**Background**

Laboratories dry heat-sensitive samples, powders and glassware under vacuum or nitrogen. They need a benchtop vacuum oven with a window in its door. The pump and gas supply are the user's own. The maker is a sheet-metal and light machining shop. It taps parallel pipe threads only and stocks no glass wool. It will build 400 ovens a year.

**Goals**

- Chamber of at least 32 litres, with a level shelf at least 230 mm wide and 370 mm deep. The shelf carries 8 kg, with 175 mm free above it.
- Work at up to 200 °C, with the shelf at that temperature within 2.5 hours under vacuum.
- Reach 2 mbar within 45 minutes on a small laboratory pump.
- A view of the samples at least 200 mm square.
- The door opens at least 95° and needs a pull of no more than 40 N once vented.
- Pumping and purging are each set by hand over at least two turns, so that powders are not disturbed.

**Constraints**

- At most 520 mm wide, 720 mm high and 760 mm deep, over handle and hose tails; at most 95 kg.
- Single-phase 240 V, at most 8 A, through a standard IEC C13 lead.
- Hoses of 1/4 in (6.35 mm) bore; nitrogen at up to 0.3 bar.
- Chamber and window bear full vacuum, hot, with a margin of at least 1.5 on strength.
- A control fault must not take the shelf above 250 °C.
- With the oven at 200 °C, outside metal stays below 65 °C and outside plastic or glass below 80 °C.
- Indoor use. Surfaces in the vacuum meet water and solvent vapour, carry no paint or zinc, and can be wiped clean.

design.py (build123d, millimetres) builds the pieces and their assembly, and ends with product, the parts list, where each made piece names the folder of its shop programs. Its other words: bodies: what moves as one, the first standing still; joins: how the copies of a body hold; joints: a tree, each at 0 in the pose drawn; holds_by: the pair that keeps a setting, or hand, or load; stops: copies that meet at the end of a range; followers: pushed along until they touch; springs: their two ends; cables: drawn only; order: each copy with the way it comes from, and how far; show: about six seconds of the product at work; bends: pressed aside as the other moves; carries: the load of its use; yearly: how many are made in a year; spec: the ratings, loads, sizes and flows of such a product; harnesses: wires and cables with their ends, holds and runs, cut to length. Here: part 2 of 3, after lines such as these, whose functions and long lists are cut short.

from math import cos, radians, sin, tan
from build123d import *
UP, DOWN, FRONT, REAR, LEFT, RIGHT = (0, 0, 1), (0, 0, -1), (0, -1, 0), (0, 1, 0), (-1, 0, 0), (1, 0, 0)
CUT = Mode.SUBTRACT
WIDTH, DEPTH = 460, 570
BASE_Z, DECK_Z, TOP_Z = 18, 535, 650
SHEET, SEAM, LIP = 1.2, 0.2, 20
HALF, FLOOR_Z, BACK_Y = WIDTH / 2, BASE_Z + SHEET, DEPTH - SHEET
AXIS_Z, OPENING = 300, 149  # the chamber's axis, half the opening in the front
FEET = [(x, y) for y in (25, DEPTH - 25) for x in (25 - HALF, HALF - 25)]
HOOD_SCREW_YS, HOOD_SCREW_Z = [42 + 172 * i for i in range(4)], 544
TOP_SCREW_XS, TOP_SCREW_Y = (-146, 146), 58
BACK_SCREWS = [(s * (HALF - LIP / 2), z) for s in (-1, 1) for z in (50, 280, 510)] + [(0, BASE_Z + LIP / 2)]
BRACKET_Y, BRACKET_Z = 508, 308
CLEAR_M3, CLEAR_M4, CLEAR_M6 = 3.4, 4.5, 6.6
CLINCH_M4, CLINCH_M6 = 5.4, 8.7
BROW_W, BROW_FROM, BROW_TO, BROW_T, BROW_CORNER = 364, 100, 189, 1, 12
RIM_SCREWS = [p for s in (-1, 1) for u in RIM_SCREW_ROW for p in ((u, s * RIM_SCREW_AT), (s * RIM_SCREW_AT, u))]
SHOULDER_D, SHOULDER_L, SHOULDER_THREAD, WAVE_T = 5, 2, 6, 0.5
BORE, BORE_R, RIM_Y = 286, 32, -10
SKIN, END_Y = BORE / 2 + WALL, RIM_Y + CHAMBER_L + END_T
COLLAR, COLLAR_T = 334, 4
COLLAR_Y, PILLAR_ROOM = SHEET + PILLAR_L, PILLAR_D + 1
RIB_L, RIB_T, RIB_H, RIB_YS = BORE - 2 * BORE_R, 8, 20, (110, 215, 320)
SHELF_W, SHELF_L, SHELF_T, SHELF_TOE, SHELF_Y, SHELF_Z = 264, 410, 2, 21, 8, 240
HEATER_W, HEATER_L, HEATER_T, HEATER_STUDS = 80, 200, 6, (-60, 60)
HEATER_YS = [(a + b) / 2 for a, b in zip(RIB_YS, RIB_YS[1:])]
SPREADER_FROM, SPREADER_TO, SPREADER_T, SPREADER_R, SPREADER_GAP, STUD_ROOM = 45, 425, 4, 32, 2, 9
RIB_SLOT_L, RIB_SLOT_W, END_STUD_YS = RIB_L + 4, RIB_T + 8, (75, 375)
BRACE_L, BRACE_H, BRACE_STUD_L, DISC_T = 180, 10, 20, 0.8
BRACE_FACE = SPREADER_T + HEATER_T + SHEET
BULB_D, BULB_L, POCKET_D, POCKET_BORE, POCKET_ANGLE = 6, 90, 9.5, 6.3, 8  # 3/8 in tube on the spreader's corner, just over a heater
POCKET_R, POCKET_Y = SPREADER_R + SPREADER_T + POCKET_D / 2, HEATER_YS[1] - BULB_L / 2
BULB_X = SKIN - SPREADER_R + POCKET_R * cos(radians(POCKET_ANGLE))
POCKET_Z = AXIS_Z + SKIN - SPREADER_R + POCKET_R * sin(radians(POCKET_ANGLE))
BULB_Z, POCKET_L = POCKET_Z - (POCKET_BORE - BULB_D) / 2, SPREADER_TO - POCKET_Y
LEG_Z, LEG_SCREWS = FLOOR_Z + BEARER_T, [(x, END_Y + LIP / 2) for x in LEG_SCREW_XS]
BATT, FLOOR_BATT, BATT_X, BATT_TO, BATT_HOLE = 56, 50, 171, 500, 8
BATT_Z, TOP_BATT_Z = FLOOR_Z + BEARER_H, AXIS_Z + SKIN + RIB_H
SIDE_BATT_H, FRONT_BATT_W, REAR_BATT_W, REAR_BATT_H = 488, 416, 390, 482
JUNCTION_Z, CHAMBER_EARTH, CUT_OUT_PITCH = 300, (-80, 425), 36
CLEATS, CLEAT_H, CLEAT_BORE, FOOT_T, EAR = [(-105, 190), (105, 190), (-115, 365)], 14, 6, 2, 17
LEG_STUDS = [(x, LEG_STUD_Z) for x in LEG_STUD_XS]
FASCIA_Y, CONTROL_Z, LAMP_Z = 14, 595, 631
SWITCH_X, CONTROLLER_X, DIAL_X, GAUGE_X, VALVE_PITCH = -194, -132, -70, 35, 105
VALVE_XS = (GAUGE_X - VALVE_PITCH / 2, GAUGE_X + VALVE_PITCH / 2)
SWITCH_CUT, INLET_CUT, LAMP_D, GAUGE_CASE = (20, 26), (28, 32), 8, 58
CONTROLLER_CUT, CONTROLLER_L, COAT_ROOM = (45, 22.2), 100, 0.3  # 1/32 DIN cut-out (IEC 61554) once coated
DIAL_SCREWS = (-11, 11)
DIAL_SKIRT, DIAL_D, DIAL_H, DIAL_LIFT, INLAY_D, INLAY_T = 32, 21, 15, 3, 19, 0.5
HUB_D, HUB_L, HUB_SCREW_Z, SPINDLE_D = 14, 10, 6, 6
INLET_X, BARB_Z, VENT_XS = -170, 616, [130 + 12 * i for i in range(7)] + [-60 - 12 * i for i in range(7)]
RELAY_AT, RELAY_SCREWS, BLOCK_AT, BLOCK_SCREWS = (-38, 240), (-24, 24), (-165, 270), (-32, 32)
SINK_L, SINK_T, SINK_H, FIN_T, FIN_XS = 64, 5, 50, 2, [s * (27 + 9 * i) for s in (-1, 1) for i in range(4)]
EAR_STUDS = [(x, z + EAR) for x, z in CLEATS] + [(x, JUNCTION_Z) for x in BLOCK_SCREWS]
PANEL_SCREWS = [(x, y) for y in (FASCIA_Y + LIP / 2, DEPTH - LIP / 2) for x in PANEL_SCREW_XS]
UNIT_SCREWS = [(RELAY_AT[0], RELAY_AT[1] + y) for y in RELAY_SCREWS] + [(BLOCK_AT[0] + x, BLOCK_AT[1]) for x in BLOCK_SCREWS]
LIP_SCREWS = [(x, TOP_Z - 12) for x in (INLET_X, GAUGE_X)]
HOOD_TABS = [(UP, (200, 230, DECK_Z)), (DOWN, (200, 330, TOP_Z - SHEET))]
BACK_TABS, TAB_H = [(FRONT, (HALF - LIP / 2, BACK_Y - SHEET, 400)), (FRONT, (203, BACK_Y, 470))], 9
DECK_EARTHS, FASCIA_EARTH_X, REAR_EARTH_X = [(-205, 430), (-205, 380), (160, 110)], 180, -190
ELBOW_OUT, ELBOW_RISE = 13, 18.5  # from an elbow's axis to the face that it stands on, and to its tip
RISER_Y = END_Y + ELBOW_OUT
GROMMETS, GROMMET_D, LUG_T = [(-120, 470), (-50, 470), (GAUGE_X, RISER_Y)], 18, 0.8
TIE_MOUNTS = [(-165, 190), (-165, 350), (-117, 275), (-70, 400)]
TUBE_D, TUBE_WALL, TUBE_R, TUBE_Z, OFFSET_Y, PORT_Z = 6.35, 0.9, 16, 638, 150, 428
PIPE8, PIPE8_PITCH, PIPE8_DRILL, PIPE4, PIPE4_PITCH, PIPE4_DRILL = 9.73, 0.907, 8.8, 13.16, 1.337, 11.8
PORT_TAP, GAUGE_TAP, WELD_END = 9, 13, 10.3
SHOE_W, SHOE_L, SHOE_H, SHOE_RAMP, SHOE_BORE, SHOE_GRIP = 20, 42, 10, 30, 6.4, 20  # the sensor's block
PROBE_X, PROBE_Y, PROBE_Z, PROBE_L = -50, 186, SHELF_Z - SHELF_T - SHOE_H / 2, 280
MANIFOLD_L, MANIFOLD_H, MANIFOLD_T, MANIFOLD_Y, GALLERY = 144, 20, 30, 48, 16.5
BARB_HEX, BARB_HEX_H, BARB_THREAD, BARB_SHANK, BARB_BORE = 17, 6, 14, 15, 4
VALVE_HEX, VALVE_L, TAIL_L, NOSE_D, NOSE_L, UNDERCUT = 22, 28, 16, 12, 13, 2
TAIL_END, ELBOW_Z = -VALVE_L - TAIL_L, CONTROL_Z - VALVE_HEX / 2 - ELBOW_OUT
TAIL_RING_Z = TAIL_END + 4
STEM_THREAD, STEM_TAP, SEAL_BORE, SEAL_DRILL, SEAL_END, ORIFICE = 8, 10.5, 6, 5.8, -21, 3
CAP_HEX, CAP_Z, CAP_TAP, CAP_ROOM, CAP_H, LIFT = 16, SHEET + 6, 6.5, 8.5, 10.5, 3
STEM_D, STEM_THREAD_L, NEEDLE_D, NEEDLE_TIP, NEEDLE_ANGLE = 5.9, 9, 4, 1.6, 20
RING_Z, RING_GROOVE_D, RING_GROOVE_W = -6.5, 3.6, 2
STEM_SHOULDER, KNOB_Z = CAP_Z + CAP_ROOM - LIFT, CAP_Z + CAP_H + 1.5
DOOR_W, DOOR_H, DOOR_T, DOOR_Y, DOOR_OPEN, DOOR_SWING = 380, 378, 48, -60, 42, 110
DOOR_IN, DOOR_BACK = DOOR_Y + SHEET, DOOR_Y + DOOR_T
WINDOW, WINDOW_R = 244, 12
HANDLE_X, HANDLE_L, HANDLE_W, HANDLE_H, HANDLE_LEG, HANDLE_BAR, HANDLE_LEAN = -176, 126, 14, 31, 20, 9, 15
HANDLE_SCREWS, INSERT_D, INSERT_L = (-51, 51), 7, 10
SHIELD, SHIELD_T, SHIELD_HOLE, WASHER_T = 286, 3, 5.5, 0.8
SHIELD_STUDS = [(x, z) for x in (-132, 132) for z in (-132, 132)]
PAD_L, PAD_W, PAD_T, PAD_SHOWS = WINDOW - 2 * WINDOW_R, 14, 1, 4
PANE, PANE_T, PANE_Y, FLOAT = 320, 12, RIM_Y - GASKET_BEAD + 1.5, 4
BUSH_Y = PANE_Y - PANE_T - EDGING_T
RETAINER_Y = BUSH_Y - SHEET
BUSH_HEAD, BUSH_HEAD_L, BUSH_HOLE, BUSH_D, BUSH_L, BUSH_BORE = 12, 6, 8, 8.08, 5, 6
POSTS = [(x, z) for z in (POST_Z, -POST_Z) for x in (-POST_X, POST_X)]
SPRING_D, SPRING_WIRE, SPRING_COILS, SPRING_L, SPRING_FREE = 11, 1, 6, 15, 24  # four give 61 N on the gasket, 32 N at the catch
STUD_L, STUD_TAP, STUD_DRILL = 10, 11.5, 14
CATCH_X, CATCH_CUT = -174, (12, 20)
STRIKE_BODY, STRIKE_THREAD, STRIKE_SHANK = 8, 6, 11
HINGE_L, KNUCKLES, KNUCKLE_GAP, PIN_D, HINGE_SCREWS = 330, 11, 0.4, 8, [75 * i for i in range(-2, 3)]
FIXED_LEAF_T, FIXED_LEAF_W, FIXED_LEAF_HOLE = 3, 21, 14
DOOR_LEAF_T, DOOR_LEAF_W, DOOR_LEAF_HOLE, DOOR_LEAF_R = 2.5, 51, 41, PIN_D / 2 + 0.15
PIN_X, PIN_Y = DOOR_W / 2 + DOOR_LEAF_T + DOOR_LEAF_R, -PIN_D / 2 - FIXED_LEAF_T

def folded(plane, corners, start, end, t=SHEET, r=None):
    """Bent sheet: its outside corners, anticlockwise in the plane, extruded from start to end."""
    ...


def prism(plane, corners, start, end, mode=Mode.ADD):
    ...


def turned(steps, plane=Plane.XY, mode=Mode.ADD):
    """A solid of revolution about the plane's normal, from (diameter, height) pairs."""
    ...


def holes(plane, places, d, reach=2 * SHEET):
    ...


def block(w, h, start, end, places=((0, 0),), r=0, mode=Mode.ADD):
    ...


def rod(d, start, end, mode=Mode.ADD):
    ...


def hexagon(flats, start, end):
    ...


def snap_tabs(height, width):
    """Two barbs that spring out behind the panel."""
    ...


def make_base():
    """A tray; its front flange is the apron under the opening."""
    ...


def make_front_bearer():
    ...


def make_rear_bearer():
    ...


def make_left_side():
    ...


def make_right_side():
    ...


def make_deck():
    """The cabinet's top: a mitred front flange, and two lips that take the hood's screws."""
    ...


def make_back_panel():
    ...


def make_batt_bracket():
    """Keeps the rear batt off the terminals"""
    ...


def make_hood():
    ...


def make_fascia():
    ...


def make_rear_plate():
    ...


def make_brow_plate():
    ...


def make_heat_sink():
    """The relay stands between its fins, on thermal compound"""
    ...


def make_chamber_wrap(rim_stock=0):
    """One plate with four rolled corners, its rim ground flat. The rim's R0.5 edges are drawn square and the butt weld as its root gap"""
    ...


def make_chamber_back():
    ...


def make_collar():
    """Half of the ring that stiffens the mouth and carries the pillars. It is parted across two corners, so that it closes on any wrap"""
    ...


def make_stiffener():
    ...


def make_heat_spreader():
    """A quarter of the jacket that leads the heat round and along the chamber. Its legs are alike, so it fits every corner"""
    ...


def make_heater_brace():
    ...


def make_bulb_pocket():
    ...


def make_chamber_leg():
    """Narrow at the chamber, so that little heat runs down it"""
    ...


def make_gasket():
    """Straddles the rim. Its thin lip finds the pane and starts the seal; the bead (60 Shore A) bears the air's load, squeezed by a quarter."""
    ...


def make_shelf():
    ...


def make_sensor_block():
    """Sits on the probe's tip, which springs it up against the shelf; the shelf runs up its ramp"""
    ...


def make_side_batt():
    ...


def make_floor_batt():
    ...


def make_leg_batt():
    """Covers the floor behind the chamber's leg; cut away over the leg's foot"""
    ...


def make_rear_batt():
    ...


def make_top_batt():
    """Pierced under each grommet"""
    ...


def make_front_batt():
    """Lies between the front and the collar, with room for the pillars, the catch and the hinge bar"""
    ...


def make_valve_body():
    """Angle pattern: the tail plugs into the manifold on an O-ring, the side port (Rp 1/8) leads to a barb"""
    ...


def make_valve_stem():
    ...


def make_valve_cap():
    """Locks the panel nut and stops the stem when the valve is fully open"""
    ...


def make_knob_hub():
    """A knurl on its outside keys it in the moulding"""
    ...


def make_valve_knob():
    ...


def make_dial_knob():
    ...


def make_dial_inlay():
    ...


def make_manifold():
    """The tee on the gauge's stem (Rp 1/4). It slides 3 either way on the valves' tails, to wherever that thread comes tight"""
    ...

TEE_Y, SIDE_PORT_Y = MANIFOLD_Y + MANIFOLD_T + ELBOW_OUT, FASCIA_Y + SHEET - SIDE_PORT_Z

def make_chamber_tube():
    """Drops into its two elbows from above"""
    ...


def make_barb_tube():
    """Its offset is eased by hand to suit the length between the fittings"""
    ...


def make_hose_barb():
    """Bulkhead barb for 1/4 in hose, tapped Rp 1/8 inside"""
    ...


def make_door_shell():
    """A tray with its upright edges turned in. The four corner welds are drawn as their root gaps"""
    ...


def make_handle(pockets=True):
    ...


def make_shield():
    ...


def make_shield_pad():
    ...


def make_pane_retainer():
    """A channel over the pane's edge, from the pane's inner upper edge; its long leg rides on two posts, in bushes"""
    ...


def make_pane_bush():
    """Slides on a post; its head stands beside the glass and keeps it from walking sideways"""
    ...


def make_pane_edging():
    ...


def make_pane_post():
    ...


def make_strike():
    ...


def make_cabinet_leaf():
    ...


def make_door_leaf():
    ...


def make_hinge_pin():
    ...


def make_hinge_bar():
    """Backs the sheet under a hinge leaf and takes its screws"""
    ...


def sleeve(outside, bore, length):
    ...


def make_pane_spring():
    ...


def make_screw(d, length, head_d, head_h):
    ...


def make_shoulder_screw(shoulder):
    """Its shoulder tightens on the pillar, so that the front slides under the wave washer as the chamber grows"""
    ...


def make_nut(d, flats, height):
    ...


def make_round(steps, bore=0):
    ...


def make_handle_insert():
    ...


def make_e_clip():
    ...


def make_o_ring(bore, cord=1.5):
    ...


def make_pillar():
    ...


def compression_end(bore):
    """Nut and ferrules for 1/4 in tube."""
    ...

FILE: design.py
def make_connector(tail=PIPE8, bore=4.8):
    with BuildPart() as fitting:
        rod(tail, -6, 2)
        hexagon(12, 2, 7)
        compression_end(bore)
        Hole(bore / 2)
    return fitting.part


def make_elbow(tail=PIPE8):
    with BuildPart() as fitting:
        Box(13, 13, 13)
        turned([(tail, 0), (tail, ELBOW_RISE)], Plane.ZX)
        compression_end(4.8)
        turned([(5, -3), (5, ELBOW_RISE)], Plane.ZX, CUT)
    return fitting.part


GAUGE_STUDS, GAUGE_DEEP, CLAMP_DEEP, GAUGE_STUD_END = (-20, 20), 22, 24.5, 32


def make_gauge():
    with BuildPart() as gauge:
        turned([(GAUGE_CASE, -GAUGE_DEEP), (GAUGE_CASE, 0), (66, 0), (65, 3), (59, 7.5), (53, 7.5), (53, 6.5), (55, 6.5), (55, 5), (53, 5), (53, 0)])
        block(14, 14, -30, -GAUGE_DEEP)
        rod(PIPE4, -43, -30)
        rod(3, -43, -GAUGE_DEEP, CUT)
        for y in GAUGE_STUDS:
            turned([(4, -GAUGE_STUD_END), (4, -GAUGE_DEEP)], Plane((0, y, 0)))
    return gauge.part


def make_gauge_dial():
    with BuildPart() as dial:
        add(sleeve(53, 2, 2))
        with BuildSketch(Plane.XY.offset(2)):
            with PolarLocations(23, 31, -45, 270, endpoint=True):
                Rectangle(3, 0.4)
            with PolarLocations(20.5, 7, -45, 270, endpoint=True):
                Rectangle(3, 0.4)
        extrude(amount=-0.2, mode=CUT)
    return dial.part


def make_gauge_pointer():
    with BuildPart() as pointer:
        turned([(1.9, 0), (1.9, 2.5), (4, 2.5), (4, 4)])
        prism(Plane.XY, [(-8, -1.3), (21, -0.3), (21, 0.3), (-8, 1.3)], 3, 3.5)
    return pointer.part


def make_gauge_clamp():
    y = GAUGE_CASE / 2 + 4
    with BuildPart() as clamp:
        folded(Plane.YZ, [(-y, -SHEET), (-y, -CLAMP_DEEP), (y, -CLAMP_DEEP), (y, -SHEET)], -14, 14)
        holes(Plane.XY.offset(-CLAMP_DEEP), [(0, 0)], 21)
        holes(Plane.XY.offset(-CLAMP_DEEP), [(0, v) for v in GAUGE_STUDS], CLEAR_M4)
    return clamp.part


def snap_in_case(cut_out, length, bezel, proud):
    w, h = cut_out[0] - SEAM, cut_out[1] - SEAM
    block(*bezel, 0, proud, r=1.5)
    block(w, h, -length, 0)
    snap_tabs(h, w / 2)


def make_controller():
    with BuildPart() as unit:
        snap_in_case(CONTROLLER_CUT, CONTROLLER_L, (48, 24), 4)
        block(39, 12, 3.4, 4, [(0, 3)], mode=CUT)
        block(8, 3.5, 4, 4.6, [(10 * (i - 1.5), -7.5) for i in range(4)], r=1)
    return unit.part


def make_switch():
    with BuildPart() as switch:
        snap_in_case(SWITCH_CUT, 24, (23, 29), 2)
        block(16.4, 22.4, -8, 2, mode=CUT)
    return switch.part


def make_rocker():
    with BuildPart() as rocker:
        prism(Plane.YZ, [(-10, -2), (10, -2), (10, 6), (0, 3.5), (-10, 2.5)], -8.1, 8.1)
    return rocker.part


def make_thermostat():
    with BuildPart() as unit:
        block(36, 44, -32, 0, r=2)
        rod(SPINDLE_D, -10, 0, CUT)
        holes(Plane.XY, [(x, 0) for x in DIAL_SCREWS], 3, 7)
    return unit.part


def make_inlet():
    """IEC 60320 C14, with a fuse drawer under the socket."""
    with BuildPart() as inlet:
        snap_in_case(INLET_CUT, 50, (31, 36), 2.5)
        prism(Plane.XY, [(-12, -3), (12, -3), (12, 8), (7, 13), (-7, 13), (-12, 8)], -15, 2.5, CUT)
        block(2, 4, -15, -1, [(-7, 3), (0, 7), (7, 3)])
        block(24, 9, 2.5, 3.5, [(0, -10.5)])
    return inlet.part


def make_catch():
    with BuildPart() as catch:
        snap_in_case(CATCH_CUT, 21, (14, 24), 1.5)
        block(10, 15, -20, 1.5, mode=CUT)
    return catch.part


def make_catch_spring():
    """Its two jaws close behind the strike's ball."""
    outer = [(3.9, -20), (3.9, -9), (2.8, -6.2), (3.9, -4)]
    jaw = [(0, -20), *outer, *[(x - 0.5, max(z, -19.5)) for x, z in reversed(outer)], (0, -19.5)]
    with BuildPart() as spring:
        prism(Plane.XZ, jaw, -7, 7)
        mirror(about=Plane.YZ)
    return spring.part


def make_footed(size, foot, screws, hole):
    """An electrical part on a thin foot with screw holes."""
    with BuildPart() as unit:
        block(size[0], size[1], 0, size[2], r=2)
        block(foot[0], foot[1], 0, FOOT_T, r=2)
        holes(Plane.XY, screws, hole, FOOT_T)
    return unit.part


def make_heater():
    with BuildPart() as heater:
        block(HEATER_W, HEATER_L, 0, HEATER_T, r=3)
        block(36, 8, 0, 16, [(0, 4 - HEATER_L / 2)])
        holes(Plane.XY, [(0, y) for y in HEATER_STUDS], STUD_ROOM, HEATER_T)
    return heater.part


def make_wire_cleat():
    with BuildPart() as cleat:
        add(make_footed((10, 14, CLEAT_H + 5), (10, 46), [(0, EAR)], CLEAR_M4))
        holes(Plane.YZ, [(0, CLEAT_H)], CLEAT_BORE, 5)
    return cleat.part


def make_earth_tab():
    with BuildPart() as tab:
        block(8, 14, 0, LUG_T, [(0, 7 - LUG_T / 2)])
        block(6.3, LUG_T, 0, TAB_H)
    return tab.part


def make_tie_mount():
    with BuildPart() as mount:
        block(19, 19, 0, 1.5, r=2)
        block(8, 10, 1.5, 5)
        block(8, 5, 1.5, 3.5, mode=CUT)
    return mount.part


def make_glassware(d, height, foot=0):
    with BuildPart() as glass:
        rod(d, 0, height)
        fillet(glass.edges().sort_by(Axis.Z)[0], 5)
        offset(amount=-1.6, openings=glass.faces().sort_by(Axis.Z)[-1])
        with Locations((0, 0, height)):
            Torus(d / 2, 1.8)
        if foot:
            hexagon(foot, 0, 6)
    return glass.part


def make_pane():
    with BuildPart() as pane:
        block(PANE, PANE, 0, PANE_T, r=4)
    return pane.part


# Places
def facing(way, x, y, z):
    """The piece's z points this way; on a wall its y points up."""
    return Plane((x, y, z), x_dir=RIGHT if way[2] else Vector(UP).cross(Vector(way)), z_dir=way).location


SWING = Pos(PIN_X, PIN_Y) * Rot(0, 0, DOOR_OPEN) * Pos(-PIN_X, -PIN_Y)


def on_door(way, x, y, z):
    return SWING * facing(way, x, y, AXIS_Z + z)


def on_fascia(x, out=0, z=CONTROL_Z):
    return facing(FRONT, x, FASCIA_Y - out, z)


def swung(way):
    return Vector(way).rotate(Axis.Z, DOOR_OPEN)


EARTHS = [*[(x, y, DECK_Z) for x, y in DECK_EARTHS], (FASCIA_EARTH_X, FASCIA_Y + LIP / 2, DECK_Z + SHEET), (REAR_EARTH_X, DEPTH - LIP / 2, DECK_Z + SHEET)]
EARTH_SEATS = [*map(Pos, EARTHS), facing(REAR, CHAMBER_EARTH[0], END_Y, CHAMBER_EARTH[1])]
VALVES = [on_fascia(x, -SHEET) for x in VALVE_XS]
HEATERS = [facing(way, way[0] * SKIN, y, AXIS_Z) for way in (LEFT, RIGHT) for y in HEATER_YS]
QUARTERS = [Pos(0, 0, AXIS_Z) * Rot(0, a, 0) for a in (0, 90, 180, 270)]
# Each stud on the chamber's walls, and what its nut clamps: left, right, roof, floor
JACKET_STUDS = [*[(facing(way, way[0] * SKIN, y, AXIS_Z + z), grip) for way in (LEFT, RIGHT)
                  for ys, zs, grip in ((HEATER_YS, HEATER_STUDS, BRACE_FACE), (END_STUD_YS, [0], SPREADER_T)) for y in ys for z in zs],
                *[(facing(way, 0, y, AXIS_Z + way[2] * SKIN), SPREADER_T) for way in (UP, DOWN) for y in (*HEATER_YS, *END_STUD_YS)]]
FUSE_SEAT, LIMITER_SEAT, SENSOR_SEAT = BRACE_SEATS = [
    HEATERS[n] * Pos(x, 0, BRACE_FACE) for n, x in ((1, CUT_OUT_PITCH / 2), (1, -CUT_OUT_PITCH / 2), (3, CUT_OUT_PITCH / 2))]
PANE_EDGES = [on_door(REAR, 0, PANE_Y, 0) * Rot(0, 0, a) * Pos(0, PANE / 2) for a in (0, 180)]
HINGE_SEATS = [*[facing(FRONT, PIN_X - FIXED_LEAF_HOLE, -FIXED_LEAF_T, AXIS_Z + z) for z in HINGE_SCREWS],
               *[on_door(RIGHT, DOOR_W / 2 + DOOR_LEAF_T, PIN_Y - DOOR_LEAF_HOLE, z) for z in HINGE_SCREWS]]
RIM_SEATS = [facing(FRONT, x, 0, AXIS_Z + z) for x, z in RIM_SCREWS if z < BROW_FROM]
BROW_SEATS = [facing(FRONT, x, -BROW_T, AXIS_Z + z) for x, z in RIM_SCREWS if z > BROW_FROM]
HANDLE_SEATS = [on_door(REAR, HANDLE_X, DOOR_IN, z) for z in HANDLE_SCREWS]

# Each clinch nut: its sheet, the side on which it stands, its place
CLINCH_NUTS = [
    *[("Base-1", DOWN, (x, y, BASE_Z)) for x, y in LEG_SCREWS],
    *[("Left side-1" if x < 0 else "Right side-1" if x else "Base-1", FRONT, (x, BACK_Y - SHEET, z)) for x, z in BACK_SCREWS],
    *[("Deck-1", DOWN, (x, y, DECK_Z - SHEET)) for x, y in PANEL_SCREWS + UNIT_SCREWS],
    *[("Deck-1", way, (way[0] * (2 * SHEET - HALF), y, HOOD_SCREW_Z)) for way in (RIGHT, LEFT) for y in HOOD_SCREW_YS],
    *[(f"Batt bracket-{n}", way, (way[0] * (2 * SHEET - HALF), BRACKET_Y, BRACKET_Z)) for n, way in ((1, RIGHT), (2, LEFT))],
    *[("Fascia-1", DOWN, (x, TOP_SCREW_Y, TOP_Z - 2 * SHEET)) for x in TOP_SCREW_XS],
    *[("Rear plate-1", FRONT, (x, BACK_Y, z)) for x, z in LIP_SCREWS]]

if __name__ == "__main__":
    sheet_screw, short_screw, long_screw, relay_screw = [make_screw(4, length, 8, 3.1) for length in (6, 8, 10, 12)]
    dial_screw, lock_nut, tab, spreader = make_screw(3, 6, 5.6, 2.4), make_nut(4, 7, 5), make_earth_tab(), make_heat_spreader()
    nut, panel_nut, barb_nut = make_nut(4, 7, 3.2), make_nut(NOSE_D, 18, 6), make_nut(BARB_THREAD, 21, 7)
    rim_screw, brow_screw, wave_washer = make_shoulder_screw(SHOULDER_L), make_shoulder_screw(SHOULDER_L + BROW_T), sleeve(10, 5.3, WAVE_T)
    stud, earth_stud = sleeve(4, 0, STUD_L), sleeve(4, 0, 12)
    heater_stud, heater_nut = make_round([(7.5, 0), (7.5, 1), (6, 1), (6, BRACE_STUD_L)]), make_nut(6, 10, 5.2)
    clinch_nut = make_round([(CLINCH_M4, -0.9), (CLINCH_M4, 0), (7.9, 0), (7.9, 2)], 4)
    foot_nut = make_round([(CLINCH_M6, -0.9), (CLINCH_M6, 0), (11, 0), (11, 4)], 6)
    thumb_nut = make_round([(8, 0), (8, 5.2), (16, 5.2), (16, 9.2)], 4)
    foot = make_round([(38, 0), (42, 2), (42, 6), (34, 9), (34, BASE_Z), (6, BASE_Z), (6, BASE_Z + 10)])
    grommet = make_round([(19, -4), (21, -SHEET), (GROMMET_D, -SHEET), (GROMMET_D, 0), (24, 0), (22, 2)], TUBE_D)
    lamp = make_round([(7.8, -28), (7.8, -5), (8.8, -SHEET), (7.8, -SHEET), (7.8, 0), (10, 0), (10, 1.5), (8, 3.2), (4, 4)])
    set_screw, washer, insert = sleeve(4, 0, -8), sleeve(9, 4.3, WASHER_T), make_handle_insert()
    stiffener, heater, brace, side_batt, floor_batt = make_stiffener(), make_heater(), make_heater_brace(), make_side_batt(), make_floor_batt()
    body, stem, seal, cap, knob = make_valve_body(), make_valve_stem(), make_o_ring(3.5), make_valve_cap(), make_valve_knob()
    elbow, connector, barb, barb_tube, tie_mount = make_elbow(), make_connector(), make_hose_barb(), make_barb_tube(), make_tie_mount()
    post, spring, e_clip, retainer, edging = make_pane_post(), make_pane_spring(), make_e_clip(), make_pane_retainer(), make_pane_edging()
    hub, cylinder, pillar, bush, disc_spring = make_knob_hub(), make_glassware(28, 160, 50), make_pillar(), make_pane_bush(), sleeve(18, 6.2, DISC_T)
    terminals = make_footed((52, 22, 18), (74, 14), [(x, 0) for x in BLOCK_SCREWS], CLEAR_M4)
    assembly = Compound(children=[
        Pos(0, 0, BASE_Z) * make_base(),  # Base-1
        Pos(0, 0, FLOOR_Z) * make_front_bearer(),  # Front bearer-1
        Pos(0, 0, FLOOR_Z) * make_rear_bearer(),  # Rear bearer-1
        Pos(-HALF, 0, BASE_Z) * make_left_side(),  # Left side-1
        Pos(HALF, 0, BASE_Z) * make_right_side(),  # Right side-1
        Pos(0, 0, DECK_Z) * make_deck(),  # Deck-1
        facing(REAR, 0, BACK_Y, BASE_Z) * make_back_panel(),  # Back panel-1
        *[Pos(0, BATT_TO, BRACKET_Z) * Rot(0, a, 0) * Pos(SHEET - HALF, 0) * make_batt_bracket() for a in (0, 180)],  # Batt bracket
        *[facing(way, way[0] * HALF, BRACKET_Y, BRACKET_Z) * sheet_screw for way in (LEFT, RIGHT)],  # Bracket screw
        Pos(0, 0, TOP_Z) * make_hood(),  # Hood-1
        on_fascia(0) * make_fascia(),  # Fascia-1
        facing(REAR, 0, DEPTH, CONTROL_Z) * make_rear_plate(),  # Rear plate-1
        facing(FRONT, 0, 0, AXIS_Z) * make_brow_plate(),  # Brow plate-1
        *[facing(way, *at) * clinch_nut for sheet, way, at in CLINCH_NUTS],  # Clinch nut
        *[Pos(x, y, LEG_Z) * foot_nut for x, y in FEET],  # Foot nut
        *[Pos(x, y) * foot for x, y in FEET],  # Foot
        facing(FRONT, CATCH_X, 0, AXIS_Z) * make_catch(),  # Catch-1
        facing(FRONT, CATCH_X, 0, AXIS_Z) * make_catch_spring(),  # Catch spring-1
        *[at * wave_washer for at in RIM_SEATS + BROW_SEATS],  # Rim washer
        *[at * Pos(0, 0, SHOULDER_L - SHEET) * rim_screw for at in RIM_SEATS],  # Rim screw
        *[at * Pos(0, 0, SHOULDER_L - SHEET) * brow_screw for at in BROW_SEATS],  # Brow screw
        *[facing(way, way[0] * HALF, y, HOOD_SCREW_Z) * sheet_screw for way in (LEFT, RIGHT) for y in HOOD_SCREW_YS],  # Hood screw
        *[Pos(x, TOP_SCREW_Y, TOP_Z) * sheet_screw for x in TOP_SCREW_XS],  # Hood screw
        *[facing(REAR, x, DEPTH + SHEET, z) * sheet_screw for x, z in LIP_SCREWS],  # Hood screw
        *[facing(REAR, x, DEPTH, z) * sheet_screw for x, z in BACK_SCREWS],  # Back screw
        *[Pos(x, y, DECK_Z + SHEET) * sheet_screw for x, y in PANEL_SCREWS],  # Deck screw
        *[Pos(x, y, DECK_Z + FOOT_T) * sheet_screw for x, y in UNIT_SCREWS[2:]],  # Deck screw
        *[Pos(x, y, DECK_Z + SINK_T + FOOT_T) * relay_screw for x, y in UNIT_SCREWS[:2]],  # Relay screw
        *[Pos(x, y, LEG_Z + SHEET) * short_screw for x, y in LEG_SCREWS],  # Leg screw

        facing(FRONT, 0, RIM_Y, AXIS_Z) * make_chamber_wrap(),  # Chamber wrap-1
        facing(FRONT, 0, END_Y, AXIS_Z) * make_chamber_back(),  # Chamber back-1
        *[facing(FRONT, 0, COLLAR_Y + COLLAR_T, AXIS_Z) * Rot(0, 0, a) * make_collar() for a in (0, 180)],  # Collar
        *[facing(REAR, x, SHEET, AXIS_Z + z) * pillar for x, z in RIM_SCREWS],  # Pillar
        *[at * Pos(0, y, SKIN) * stiffener for at in QUARTERS for y in RIB_YS],  # Stiffener
        facing(REAR, BULB_X, POCKET_Y, POCKET_Z) * make_bulb_pocket(),  # Bulb pocket-1
        facing(REAR, BULB_X, POCKET_Y, BULB_Z) * sleeve(BULB_D, 0, BULB_L),  # Thermostat phial-1
        *[at * heater_stud for at, grip in JACKET_STUDS],  # Brace stud
        *[at * spreader for at in QUARTERS],  # Heat spreader
        *[at * Pos(0, 0, SPREADER_T) * heater for at in HEATERS],  # Heater
        *[at * Pos(0, 0, SPREADER_T + HEATER_T) * brace for at in HEATERS],  # Heater brace
        *[at * Pos(0, 0, grip) * disc_spring for at, grip in JACKET_STUDS],  # Brace washer
        *[at * Pos(0, 0, grip + DISC_T) * heater_nut for at, grip in JACKET_STUDS],  # Brace nut
        *[at * Pos(0, -EAR) * stud for at in BRACE_SEATS],  # Ear stud
        FUSE_SEAT * make_footed((20, 22, 10), (12, 46), [(0, -EAR)], CLEAR_M4),  # Thermal fuse-1
        LIMITER_SEAT * make_footed((22, 22, 11), (12, 46), [(0, -EAR)], CLEAR_M4),  # Limiter-1
        SENSOR_SEAT * make_footed((8, 22, 8), (12, 46), [(0, -EAR)], CLEAR_M4),  # Heater sensor-1
        *[at * Pos(0, -EAR, FOOT_T) * nut for at in BRACE_SEATS],  # Ear nut
        *[facing(REAR, x, END_Y, z) * stud for x, z in [*EAR_STUDS, *LEG_STUDS, CHAMBER_EARTH]],  # Chamber stud
        facing(REAR, 0, END_Y, JUNCTION_Z) * terminals,  # Ceramic block-1
        *[facing(REAR, x, END_Y, z) * make_wire_cleat() for x, z in CLEATS],  # Wire cleat
        *[facing(REAR, x, END_Y + FOOT_T, z) * nut for x, z in EAR_STUDS],  # Chamber nut
        *[facing(REAR, x, END_Y + SHEET, z) * nut for x, z in LEG_STUDS],  # Chamber nut
        Pos(0, END_Y, LEG_Z) * make_chamber_leg(),  # Chamber leg-1
        facing(REAR, PROBE_X, END_Y, PROBE_Z) * make_connector(WELD_END, TUBE_D),  # Sensor gland-1
        facing(REAR, PROBE_X, PROBE_Y, PROBE_Z) * sleeve(TUBE_D, 0, PROBE_L),  # Sensor-1
        Pos(PROBE_X, PROBE_Y, PROBE_Z) * make_sensor_block(),  # Sensor block-1
        facing(RIGHT, PROBE_X + TUBE_D / 2 + 8, PROBE_Y + SHOE_GRIP / 2, PROBE_Z) * set_screw,  # Block screw-1
        facing(FRONT, 0, RIM_Y, AXIS_Z) * make_gasket(),  # Gasket-1
        Pos(0, SHELF_Y, SHELF_Z) * make_shelf(),  # Shelf-1
        facing(FRONT, 0, COLLAR_Y, AXIS_Z) * make_front_batt(),  # Front batt-1
        *[facing(way, way[0] * BATT_X, (COLLAR_Y + BATT_TO - SHEET) / 2, BATT_Z + SIDE_BATT_H / 2) * side_batt for way in (LEFT, RIGHT)],  # Side batt
        *[Pos(0, (COLLAR_Y + END_Y) / 2, BATT_Z + n * FLOOR_BATT) * floor_batt for n in (0, 1)],  # Floor batt
        Pos(0, END_Y, LEG_Z) * make_leg_batt(),  # Leg batt-1
        Pos(0, 0, TOP_BATT_Z) * make_top_batt(),  # Top batt-1
        facing(REAR, 0, BATT_TO, LEG_Z + REAR_BATT_H / 2) * make_rear_batt(),  # Rear batt-1

        on_fascia(SWITCH_X) * make_switch(),  # Power switch-1
        on_fascia(SWITCH_X) * make_rocker(),  # Rocker-1
        on_fascia(CONTROLLER_X) * make_controller(),  # Controller-1
        *[on_fascia(x, z=LAMP_Z) * lamp for x in (CONTROLLER_X, DIAL_X)],  # Lamp
        on_fascia(DIAL_X, -SHEET) * make_thermostat(),  # Thermostat-1
        on_fascia(DIAL_X, -SHEET - 10) * sleeve(SPINDLE_D, 0, 10 + SHEET + DIAL_LIFT + HUB_L),  # Thermostat spindle-1
        *[on_fascia(DIAL_X + x) * dial_screw for x in DIAL_SCREWS],  # Thermostat screw
        on_fascia(DIAL_X, DIAL_LIFT) * make_dial_knob(),  # Dial knob-1
        on_fascia(DIAL_X, DIAL_LIFT + DIAL_H - INLAY_T) * make_dial_inlay(),  # Dial inlay-1
        Pos(*RELAY_AT, DECK_Z) * make_heat_sink(),  # Heat sink-1
        Pos(*RELAY_AT, DECK_Z + SINK_T) * make_footed((45, 38, 23), (45, 58), [(0, y) for y in RELAY_SCREWS], CLEAR_M4),  # Relay-1
        Pos(*BLOCK_AT, DECK_Z) * terminals,  # Terminal block-1
        facing(REAR, INLET_X, DEPTH, CONTROL_Z) * make_inlet(),  # Mains inlet-1
        *[Pos(x, y, z - SHEET) * earth_stud for x, y, z in EARTHS],  # Earth stud
        *[facing(way, *at) * tab for way, at in HOOD_TABS + BACK_TABS],  # Earth tab
        *[at * washer for at in EARTH_SEATS + HINGE_SEATS + HANDLE_SEATS],  # Lock washer
        *[at * Pos(0, 0, WASHER_T + LUG_T) * nut for at in EARTH_SEATS],  # Earth nut
        *[Pos(x, y, DECK_Z) * grommet for x, y in GROMMETS],  # Grommet
        *[Pos(x, y, DECK_Z) * tie_mount for x, y in TIE_MOUNTS],  # Tie mount

        on_fascia(GAUGE_X) * make_gauge(),  # Gauge-1
        on_fascia(GAUGE_X) * make_gauge_dial(),  # Gauge dial-1
        on_fascia(GAUGE_X) * Rot(0, 0, -45) * make_gauge_pointer(),  # Gauge pointer-1
        on_fascia(GAUGE_X, 5) * sleeve(55, 0, 1.5),  # Gauge window-1
        on_fascia(GAUGE_X) * make_gauge_clamp(),  # Gauge clamp-1
        *[facing(REAR, GAUGE_X, FASCIA_Y + CLAMP_DEEP, CONTROL_Z + z) * thumb_nut for z in GAUGE_STUDS],  # Thumb nut
        facing(FRONT, GAUGE_X, MANIFOLD_Y, CONTROL_Z) * make_manifold(),  # Manifold-1
        *[facing(way, GAUGE_X + way[0] * MANIFOLD_L / 2, MANIFOLD_Y + GALLERY, CONTROL_Z) * sleeve(PIPE8, 0, -7) for way in (LEFT, RIGHT)],  # Pipe plug
        *[at * body for at in VALVES],  # Valve body
        *[at * stem for at in VALVES],  # Valve stem
        *[at * Pos(0, 0, RING_Z) * seal for at in VALVES],  # Stem seal
        *[at * Pos(0, 0, TAIL_RING_Z) * make_o_ring(7.5) for at in VALVES],  # Tail seal
        *[at * Pos(0, 0, SHEET) * panel_nut for at in VALVES],  # Panel nut
        *[at * Pos(0, 0, CAP_Z) * cap for at in VALVES],  # Valve cap
        *[at * Pos(0, 0, KNOB_Z) * knob for at in VALVES],  # Valve knob
        *[at * Pos(0, 0, KNOB_Z) * hub for at in VALVES],  # Knob hub
        on_fascia(DIAL_X, DIAL_LIFT) * hub,  # Knob hub-3
        *[at * Pos(0, -STEM_D / 2 - 8, KNOB_Z + HUB_SCREW_Z) * Rot(90, 0, 0) * set_screw for at in VALVES],  # Set screw
        on_fascia(DIAL_X, DIAL_LIFT + HUB_SCREW_Z) * Pos(0, -SPINDLE_D / 2 - 8) * Rot(90, 0, 0) * set_screw,  # Set screw-3
        *[facing(REAR, x, SIDE_PORT_Y, ELBOW_Z) * elbow for x in VALVE_XS],  # Elbow
        Pos(GAUGE_X, TEE_Y, CONTROL_Z) * Rot(0, 0, 180) * elbow,  # Elbow-3
        Pos(GAUGE_X, RISER_Y, PORT_Z) * Rot(0, 0, 180) * make_elbow(WELD_END),  # Chamber elbow-1
        *[facing(FRONT, x, DEPTH - BARB_SHANK, BARB_Z) * connector for x in VALVE_XS],  # Tube fitting
        Pos(GAUGE_X, 0) * make_chamber_tube(),  # Chamber tube-1
        *[Pos(x, 0) * barb_tube for x in VALVE_XS],  # Barb tube
        *[facing(REAR, x, DEPTH, BARB_Z) * barb for x in VALVE_XS],  # Hose barb
        *[facing(FRONT, x, BACK_Y, BARB_Z) * barb_nut for x in VALVE_XS],  # Barb nut

        Pos(PIN_X, PIN_Y, AXIS_Z) * make_cabinet_leaf(),  # Cabinet leaf-1
        Pos(PIN_X, PIN_Y, AXIS_Z) * Rot(0, 0, 90 + DOOR_OPEN) * make_door_leaf(),  # Door leaf-1
        Pos(PIN_X, PIN_Y, AXIS_Z) * make_hinge_pin(),  # Hinge pin-1
        facing(REAR, PIN_X - FIXED_LEAF_HOLE, SHEET, AXIS_Z) * make_hinge_bar(),  # Hinge bar-1
        on_door(LEFT, DOOR_W / 2 - SHEET, PIN_Y - DOOR_LEAF_HOLE, 0) * make_hinge_bar(),  # Hinge bar-2
        *[at * Pos(0, 0, WASHER_T) * long_screw for at in HINGE_SEATS],  # Hinge screw
        on_door(FRONT, 0, DOOR_Y, 0) * make_door_shell(),  # Door shell-1
        on_door(FRONT, HANDLE_X, DOOR_Y, 0) * make_handle(),  # Handle-1
        *[on_door(FRONT, HANDLE_X, DOOR_Y, z) * insert for z in HANDLE_SCREWS],  # Handle insert
        *[at * Pos(0, 0, WASHER_T) * short_screw for at in HANDLE_SEATS],  # Handle screw
        *[on_door(REAR, x, DOOR_IN, z) * stud for x, z in SHIELD_STUDS + POSTS],  # Door stud
        on_door(REAR, 0, DOOR_IN, PAD_SHOWS - (WINDOW + PAD_W) / 2) * make_shield_pad(),  # Shield pad-1
        on_door(REAR, 0, DOOR_IN + WASHER_T, 0) * make_shield(),  # Shield-1
        *[on_door(REAR, x, DOOR_IN + y, z) * washer for y in (0, WASHER_T + SHIELD_T) for x, z in SHIELD_STUDS],  # Shield washer
        *[on_door(REAR, x, DOOR_IN + 2 * WASHER_T + SHIELD_T, z) * lock_nut for x, z in SHIELD_STUDS],  # Shield nut
        on_door(REAR, CATCH_X, DOOR_BACK, 0) * make_strike(),  # Strike-1
        on_door(FRONT, CATCH_X, DOOR_BACK - SHEET, 0) * make_nut(STRIKE_THREAD, 10, 7),  # Strike nut-1
        *[on_door(REAR, x, DOOR_IN, z) * post for x, z in POSTS],  # Pane post
        *[on_door(REAR, x, RETAINER_Y - SPRING_L, z) * spring for x, z in POSTS],  # Pane spring
        *[on_door(REAR, x, BUSH_Y, z) * bush for x, z in POSTS],  # Pane bush
        *[on_door(REAR, x, BUSH_Y + BUSH_HEAD_L, z) * Rot(0, 0, 90 if z > 0 else -90) * e_clip for x, z in POSTS],  # Post clip
        on_door(FRONT, 0, PANE_Y, 0) * make_pane(),  # Pane-1
        *[at * edging for at in PANE_EDGES],  # Pane edging
        *[at * retainer for at in PANE_EDGES],  # Pane retainer

        Pos(-6, 105, SHELF_Z) * make_glassware(62, 82),  # Small beaker-1
        Pos(-68, 165, SHELF_Z) * make_glassware(80, 108),  # Medium beaker-1
        Pos(84, 150, SHELF_Z) * make_glassware(88, 138),  # Large beaker-1
        *[Pos(x, y, SHELF_Z) * cylinder for x, y in ((-4, 215), (42, 260))],  # Measuring cylinder
    ])


def copies(name, first, last):
    return [f"{name}-{n}" for n in range(first, last + 1)]


def put(what, way, travel=30):
    return {"put": [what] if isinstance(what, str) else what, "from": way, "travel": travel}


def aside(sheet, *steps):
    """A sheet is built aside: its clinch nuts, if any, are pressed in, then the steps follow."""
    nuts = [put(f"Clinch nut-{n}", way) for n, (host, way, at) in enumerate(CLINCH_NUTS, 1) if host == sheet]
    return {"group": sheet.lower().removesuffix("-1"), "steps": [{"put": [sheet]}, *nuts, *steps]}


def round_the_chamber(name):
    return [put(copies(name, first, last), way) for first, last, way in ((1, 6, LEFT), (7, 12, RIGHT), (13, 16, UP), (17, 20, DOWN))]


def thread(male, d, pitch, start, end):
    """Between two points, or two heights on the piece's axis."""
    start, end = [p if isinstance(p, (tuple, Vector)) else (0, 0, p) for p in (start, end)]
    return {"male": male, "d": d, "pitch": pitch, "from": start, "to": end}


def made(material, finish, *names, **more):
    return {name: {"folder": name.lower().replace(" ", "_"), "material": material, "finish": finish, **more} for name in names}


def unit(name, material, finish, grams, *threads, **more):
    return {"bought": name, "material": material, "finish": finish, "grams": grams, "threads": list(threads), **more}


STAINLESS, BRIGHT, GREY, BLACK = "stainless steel 304", "stainless steel", "#c9ccd3 paint", "black plastic"
GAUGE = "panel vacuum gauge 63 mm, 0 to 30 inHg, R1/4 back stem"
THERMOSTAT = "capillary thermostat 50 to 270 C, changeover 16 A 250 V"

SWITCH = "snap-in rocker switch, two-pole 16 A 250 V"
CATCH = "all-stainless snap-in spring clip catch for a 6.5 ball stud, 65 N"
GLASSWARE = ["Small beaker-1", "Medium beaker-1", "Large beaker-1", *copies("Measuring cylinder", 1, 2)]
KNOBS = ["Valve knob-1", "Valve knob-2", "Dial knob-1"]
INSIDE = swung(REAR)


# Wiring: inlet, switch, thermostat, relay, thermal fuse, limiter, then two heaters in series on each side
def end(copy, by, at, out, pitch=10, row=RIGHT, **more):
    return {"on": copy, "by": by, "at": at, "out": out, "pitch": pitch, "row": row, **more}


def lug(n, out):
    return end(f"Earth stud-{n}", "ring M4", Vector(EARTHS[n - 1]) + (0, 0, WASHER_T), out, row=UP)


def earth_lead(name, after, first, tabs, *run):
    """From a tab on the cabinet to one on a cover, with slack to unplug it while the cover is held ajar."""
    ends = {side: end(f"Earth tab-{first + n}", "spade 6.3", Vector(at) + Vector(way) * TAB_H, way)
            for n, (side, (way, at)) in enumerate(zip(("cabinet", "cover"), tabs))}
    return {"name": name, "after": after, "ends": ends, "runs": [["cabinet", *run, "cover"]], "wires": [["PE", "cabinet.1", "cover.1", EARTH]]}


def junction(out, *poles):
    """The upper or lower side of the ceramic block; its ferrules are crimped on once the wires are threaded."""
    y, z = END_Y + 10, JUNCTION_Z + 11 * out[2]
    pins = {str(n): (10 * (n - 3), y, z) for n in poles}
    return end("Ceramic block-1", "ferrule", (5 * (poles[0] + poles[-1] - 6), y, z), out, pins=pins, fitted_in_place=True)


def on_brace(copy, by, seat, pitch=10):
    return end(copy, by, (seat * Pos(0, 11, 6)).position, UP, pitch, REAR)


def tie(n, radius):
    return {"tie": f"Tie mount-{n}", "at": (*TIE_MOUNTS[n - 1], DECK_Z + 5 + radius), "along": REAR}


def through_grommet(n):
    return [(*GROMMETS[n - 1], DECK_Z + z) for z in (12, -20, -72)]


def heater_run(side, s):
    """From the ceramic block through a cleat, and forward along the chamber's lower corner."""
    x, z = s * (SKIN + 10), AXIS_Z - SKIN
    return [["fork", 125, f"{side} cleat", 200, (x - s * 8, END_Y + 10, z + 22), (x, END_Y - 30, z), f"{side} fork", 170,
             (x, HEATER_YS[0] + 30, z), f"{side} front"], [f"{side} fork", 70, f"{side} rear"]]


SIDES = (("left", -1), ("right", 1))
CONTROLLER_BACK, BLOCK_Z = FASCIA_Y + CONTROLLER_L, DECK_Z + 10
LIVE, NEUTRAL, EARTH = "AWG16 PTFE brown", "AWG16 PTFE blue", "AWG16 PTFE green-yellow"
THIN_LIVE, THIN_NEUTRAL, AMPS = "AWG18 PTFE brown", "AWG18 PTFE blue", 6.7
# Under the deck: nickel wire covered with mica and glass (450 C), with bare nickel ferrules and lugs, bound with glass tape
HOT_LIVE, HOT_NEUTRAL, HOT_EARTH = [f"AWG16 mica glass {colour}" for colour in ("brown", "blue", "green-yellow")]
HEATER_LEAD, BRACE_X, CORNER_Z = "AWG18 mica glass white", SKIN + BRACE_FACE + 6, AXIS_Z + SKIN - 7
HARNESSES = [
    {"name": "Cut-outs", "after": "Chamber nut-1",
     "ends": {"feed": junction(DOWN, 1), "heaters": junction(UP, 2),
              "fuse": on_brace("Thermal fuse-1", "ferrule", FUSE_SEAT), "limiter": on_brace("Limiter-1", "ferrule", LIMITER_SEAT)},
     "holds": {"fork": {"at": (-75, END_Y + CLEAT_H, 355), "along": LEFT},
               "cleat": {"by": "Wire cleat-3", "at": (CLEATS[2][0], END_Y + CLEAT_H, CLEATS[2][1]), "along": LEFT},
               "brace": {"at": (-BRACE_X, HEATER_YS[1], 405), "along": DOWN}},
     "runs": [["feed", 140, (-35, END_Y + 16, 262), (-52, END_Y + 16, 300), "fork", 43, "cleat", 280, (-158, END_Y + 8, 410), (-158, 400, CORNER_Z),
               (-158, 305, CORNER_Z), "brace", 100, (-BRACE_X, HEATER_YS[1] - 18, 360), "fuse"],
              ["fork", 90, "heaters"], ["brace", 100, (-BRACE_X, HEATER_YS[1] + 18, 360), "limiter"]],
     "wires": [["L relay", "feed.1", "fuse.1", HOT_LIVE, AMPS], ["L fuse", "fuse.2", "limiter.1", HOT_LIVE, AMPS],
               ["L heaters", "limiter.2", "heaters.2", HOT_LIVE, AMPS]]},
    {"name": "Heaters", "after": "Chamber nut-1",
     "ends": {"block": junction(DOWN, 2, 3, 4, 5),
              **{f"{side} {place}": end(f"Heater-{s + 2 + n}", "lead", (s * (SKIN + SPREADER_T + 11), HEATER_YS[n], AXIS_Z - HEATER_L / 2), DOWN, 16, REAR)
                 for side, s in SIDES for n, place in enumerate(("front", "rear"))}},
     "holds": {"fork": {"at": (0, END_Y + 20, 240), "along": DOWN},
               **{f"{side} cleat": {"by": f"Wire cleat-{n}", "at": (x, END_Y + CLEAT_H, z), "along": (s, 0, 0)}
                  for n, (side, s), (x, z) in zip((1, 2), SIDES, CLEATS)},
               **{f"{side} fork": {"at": (s * (SKIN + 10), HEATER_YS[1] + 40, AXIS_Z - SKIN), "along": FRONT} for side, s in SIDES}},
     "runs": [["block", 48, "fork"], *heater_run(*SIDES[0]), *heater_run(*SIDES[1])],
     "wires": [wire for side, pole in (("left", 3), ("right", 4)) for wire in (
         ["L heaters", "block.2", f"{side} front.1", HEATER_LEAD, AMPS / 2], [f"{side} link", f"{side} front.2", f"block.{pole}", HEATER_LEAD, AMPS / 2],
         [f"{side} link", f"block.{pole}", f"{side} rear.1", HEATER_LEAD, AMPS / 2], ["N", f"{side} rear.2", "block.5", HEATER_LEAD, AMPS / 2])]},
    {"name": "Panel", "after": "Deck screw-7",
     "ends": {"block": end("Terminal block-1", "ferrule", (BLOCK_AT[0], BLOCK_AT[1] - 11, BLOCK_Z), FRONT),
              "switch": end("Power switch-1", "spade 6.3", (SWITCH_X, FASCIA_Y + 24, CONTROL_Z), REAR, pins={
                  str(n): (SWITCH_X + x, FASCIA_Y + 24, CONTROL_Z + z) for n, (x, z) in enumerate(((-5, -6), (-5, 6), (5, -6), (5, 6)), 1)}),
              "controller": end("Controller-1", "ferrule", (CONTROLLER_X - 15, CONTROLLER_BACK, CONTROL_Z - 6), REAR, 5),
              "thermostat": end("Thermostat-1", "spade 6.3", (DIAL_X, FASCIA_Y + SHEET + 32, CONTROL_Z + 10), REAR),
              "heat lamp": end("Lamp-1", "lead", (CONTROLLER_X, FASCIA_Y + 28, LAMP_Z), REAR, 3),
              "limit lamp": end("Lamp-2", "lead", (DIAL_X, FASCIA_Y + 28, LAMP_Z), REAR, 3),
              "relay": end("Relay-1", "ferrule", (RELAY_AT[0], RELAY_AT[1] - 19, DECK_Z + SINK_T + 17), FRONT, 24)},
     "holds": {"tie": tie(1, 3.5), "left": {"at": (-165, 165, 552), "along": FRONT}, "right": {"at": (-85, 150, 570), "along": FRONT},
               "lamps": {"at": (-85, 105, 610), "along": FRONT}},
     "runs": [["block", 70, "tie", 29, "left", 135, "switch"], ["left", 75, "controller"], ["left", 90, "right", 65, "lamps", 51, "thermostat"],
              ["right", 95, "relay"], ["lamps", 90, "heat lamp"], ["lamps", 75, "limit lamp"]],
     "wires": [["L mains", "block.1", "switch.1", LIVE, AMPS], ["N mains", "block.2", "switch.3", NEUTRAL, AMPS],
               ["L", "switch.2", "thermostat.1", LIVE, AMPS], ["L", "switch.2", "controller.1", THIN_LIVE, 0.02],
               ["N", "switch.4", "block.3", NEUTRAL, AMPS], ["N", "block.3", "controller.2", THIN_NEUTRAL, 0.02],
               ["L thermostat", "thermostat.2", "relay.1", LIVE, AMPS], ["L relay", "relay.2", "block.5", LIVE, AMPS],
               ["L relay", "block.5", "heat lamp.1", THIN_LIVE, 0.002], ["N", "heat lamp.2", "block.4", THIN_NEUTRAL, 0.002],
               ["L tripped", "thermostat.3", "limit lamp.1", THIN_LIVE, 0.002], ["N", "limit lamp.2", "block.4", THIN_NEUTRAL, 0.002]]},
    {"name": "Power", "after": "Lock washer-6",
     "ends": {"block": end("Terminal block-1", "ferrule", (BLOCK_AT[0], BLOCK_AT[1] + 11, BLOCK_Z), REAR, pins={
                  str(n): (BLOCK_AT[0] + 10 * (n - 3), BLOCK_AT[1] + 11, BLOCK_Z) for n in (1, 2, 3, 5)}),
              "inlet": end("Mains inlet-1", "spade 6.3", (INLET_X, DEPTH - 50, CONTROL_Z), FRONT, 9),
              "earth": lug(1, RIGHT), "bond": lug(2, RIGHT), "rear plate": lug(5, FRONT),
              "chamber": end("Chamber stud-8", "ring M4", (CHAMBER_EARTH[0], END_Y + WASHER_T, CHAMBER_EARTH[1]), DOWN, row=REAR, fitted_in_place=True),
              "heaters": junction(UP, 1, 5)},
     "holds": {"tie": tie(2, 3), "deck": {"at": (-160, 405, 552), "along": REAR}, "back": {"at": (-105, 472, 395), "along": DOWN}},
     "runs": [["block", 70, "tie", 60, "deck", 120, "inlet"], ["deck", 55, "earth"], ["deck", 55, "bond"], ["deck", 155, "rear plate"],
              ["deck", 255, (-130, 450, 570), *through_grommet(1), "back", 51, "chamber"], ["back", 155, (-30, 472, 365), "heaters"]],
     "wires": [["L mains", "inlet.1", "block.1", LIVE, AMPS], ["N mains", "inlet.3", "block.2", NEUTRAL, AMPS],
               ["PE", "inlet.2", "earth.1", EARTH], ["PE", "bond.1", "rear plate.1", EARTH], ["PE", "bond.1", "chamber.1", HOT_EARTH],
               ["L relay", "block.5", "heaters.1", HOT_LIVE, AMPS], ["N", "heaters.5", "block.3", HOT_NEUTRAL, AMPS]]},
    {"name": "Fascia earth", "after": "Lock washer-6", "ends": {"deck": lug(3, FRONT), "fascia": lug(4, REAR)},
     "runs": [["deck", 78, (170, 67, 552), "fascia"]], "wires": [["PE", "deck.1", "fascia.1", EARTH]]},
    earth_lead("Hood earth", "Back panel-1", 1, HOOD_TABS, 190, (150, 280, 590)),
    earth_lead("Back earth", "Rear batt-1", 3, BACK_TABS, 120, (212, 515, 435)),
    {"name": "Signals", "after": "Deck screw-4",
     "ends": {"controller": end("Controller-1", "ferrule", (CONTROLLER_X, CONTROLLER_BACK, CONTROL_Z + 6), REAR, 5),
              "relay": end("Relay-1", "ferrule", (RELAY_AT[0], RELAY_AT[1] + 19, DECK_Z + SINK_T + 17), REAR, 24),
              "shelf": end("Sensor-1", "lead", (PROBE_X, PROBE_Y + PROBE_L, PROBE_Z), REAR, 1.5),
              "heater": on_brace("Heater sensor-1", "lead", SENSOR_SEAT, 1.5)},
     "holds": {"front tie": tie(3, 2.2), "rear tie": tie(4, 2), "fork": {"at": (-105, 310, 548), "along": REAR},
               "back": {"at": (*GROMMETS[1], 445), "along": DOWN}},
     "runs": [["controller", 185, (-122, 180, 600), "front tie", 40, "fork", 118, (-62, 320, 555), "relay"],
              {"via": ["fork", 100, "rear tie", 195, (-55, 450, 560), *through_grommet(2), "back"], "cover": "twisted"},
              {"via": ["back", 235, (PROBE_X, 488, 380), (PROBE_X, 488, 270), "shelf"], "cover": "twisted"},
              {"via": ["back", 520, (0, 478, 412), (130, 470, 435), (160, 410, CORNER_Z), (160, 315, CORNER_Z), (BRACE_X, HEATER_YS[1] + 18, 400), "heater"],
               "cover": "twisted"}],
     "wires": [["pulse +", "controller.1", "relay.1", "AWG24 PTFE orange", 0.02], ["pulse -", "controller.2", "relay.2", "AWG24 PTFE black", 0.02],
               *[[f"{sensor} Pt100 {n}", f"controller.{first + n}", f"{sensor}.{n}", f"AWG24 {cover} {colour}", 0.001]
                 for sensor, first, cover in (("shelf", 2, "PTFE"), ("heater", 5, "mica glass")) for n, colour in enumerate(("white", "red", "red"), 1)]]},
]
BARB_MOUTHS = [(x, DEPTH + BARB_HEX_H + 15, BARB_Z) for x in VALVE_XS]
CHAMBER_PORT = (GAUGE_X, END_Y - 3, PORT_Z)

product = {
    "name": "Benchtop laboratory vacuum oven",
    "yearly": 400,
    "pieces": {
        **made("steel DC01", GREY, "Base", "Front bearer", "Rear bearer", "Left side", "Right side", "Deck", "Back panel", "Hood",
               "Rear plate", "Door shell"),
        **made("mild steel S235", GREY, "Hinge bar"),
        **made("aluminium 1050-H14", "aluminium", "Heat spreader"),
        **made("aluminium 6063-T6", "aluminium", "Bulb pocket"),
        **made("aluminium 6063-T6", "black anodised aluminium", "Heat sink"),
        **made("steel DC01", "black paint", "Fascia"),
        **made("galvanised steel DX51D", "zinc steel", "Batt bracket"),
        **made(STAINLESS, BRIGHT, "Brow plate", "Chamber wrap", "Chamber back", "Collar", "Stiffener", "Heater brace",
               "Chamber leg", "Chamber tube", "Barb tube", "Gauge clamp", "Cabinet leaf", "Door leaf", "Hinge pin", "Pane retainer", "Pane spring"),
        **made("stainless steel 303", BRIGHT, "Hose barb", "Pane post", "Strike"),
        **made("stainless steel 303", BRIGHT, "Valve body", threads=[
            thread(True, NOSE_D, 1, UNDERCUT, NOSE_L), thread(False, STEM_THREAD, 1, NOSE_L, NOSE_L - STEM_TAP)]),
        **made("stainless steel 303", BRIGHT, "Valve cap", threads=[thread(False, NOSE_D, 1, 0, CAP_TAP)]),
        **made("phosphor bronze", "bronze", "Valve stem", threads=[thread(True, STEM_THREAD, 1, STEM_SHOULDER - STEM_THREAD_L, STEM_SHOULDER)]),
        **made("aluminium 6061-T6", "aluminium", "Manifold", "Sensor block"),
        **made("aluminium 5052-H32", "aluminium", "Shelf", "Dial inlay"),
        **made("brass C360", "brass", "Knob hub"),
        **made("bakelite", BLACK, "Handle", "Valve knob", "Dial knob"),
        **made("silicone", "#2b303c rubber", "Gasket"),
        **made("silicone", "black rubber", "Pane edging"),
        **made("rubber EPDM", "black rubber", "Shield pad"),
        **made("PC", "clear", "Shield"),
        **made("PTFE", "white plastic", "Pane bush"),
        **made("ceramic fibre board", "#e6dcae felt", "Front batt", "Side batt", "Floor batt", "Leg batt", "Top batt", "Rear batt"),
        **{name: {"bought": "ISO7045 M4x6"} for name in ("Hood screw", "Back screw", "Deck screw", "Bracket screw")},
        **{name: {"bought": "ISO7045 M4x8"} for name in ("Leg screw", "Handle screw")},
        **{name: unit(f"pan head shoulder screw M4, shoulder {SHOULDER_D} x {length}", "cold-heading steel C10C", "zinc steel", 2,
                      thread(True, 4, 0.7, -length, -length - SHOULDER_THREAD))
           for name, length in (("Rim screw", SHOULDER_L), ("Brow screw", SHOULDER_L + BROW_T))},
        "Hinge screw": {"bought": "ISO7045 M4x10"}, "Relay screw": {"bought": "ISO7045 M4x12"},
        "Shield nut": {"bought": "ISO10511 M4"}, "Strike nut": {"bought": "ISO7040 M6"},
        **{name: {"bought": f"ISO4032 M{d}", "material": STAINLESS, "finish": BRIGHT}
           for name, d in (("Chamber nut", 4), ("Ear nut", 4), ("Earth nut", 4), ("Brace nut", 6))},
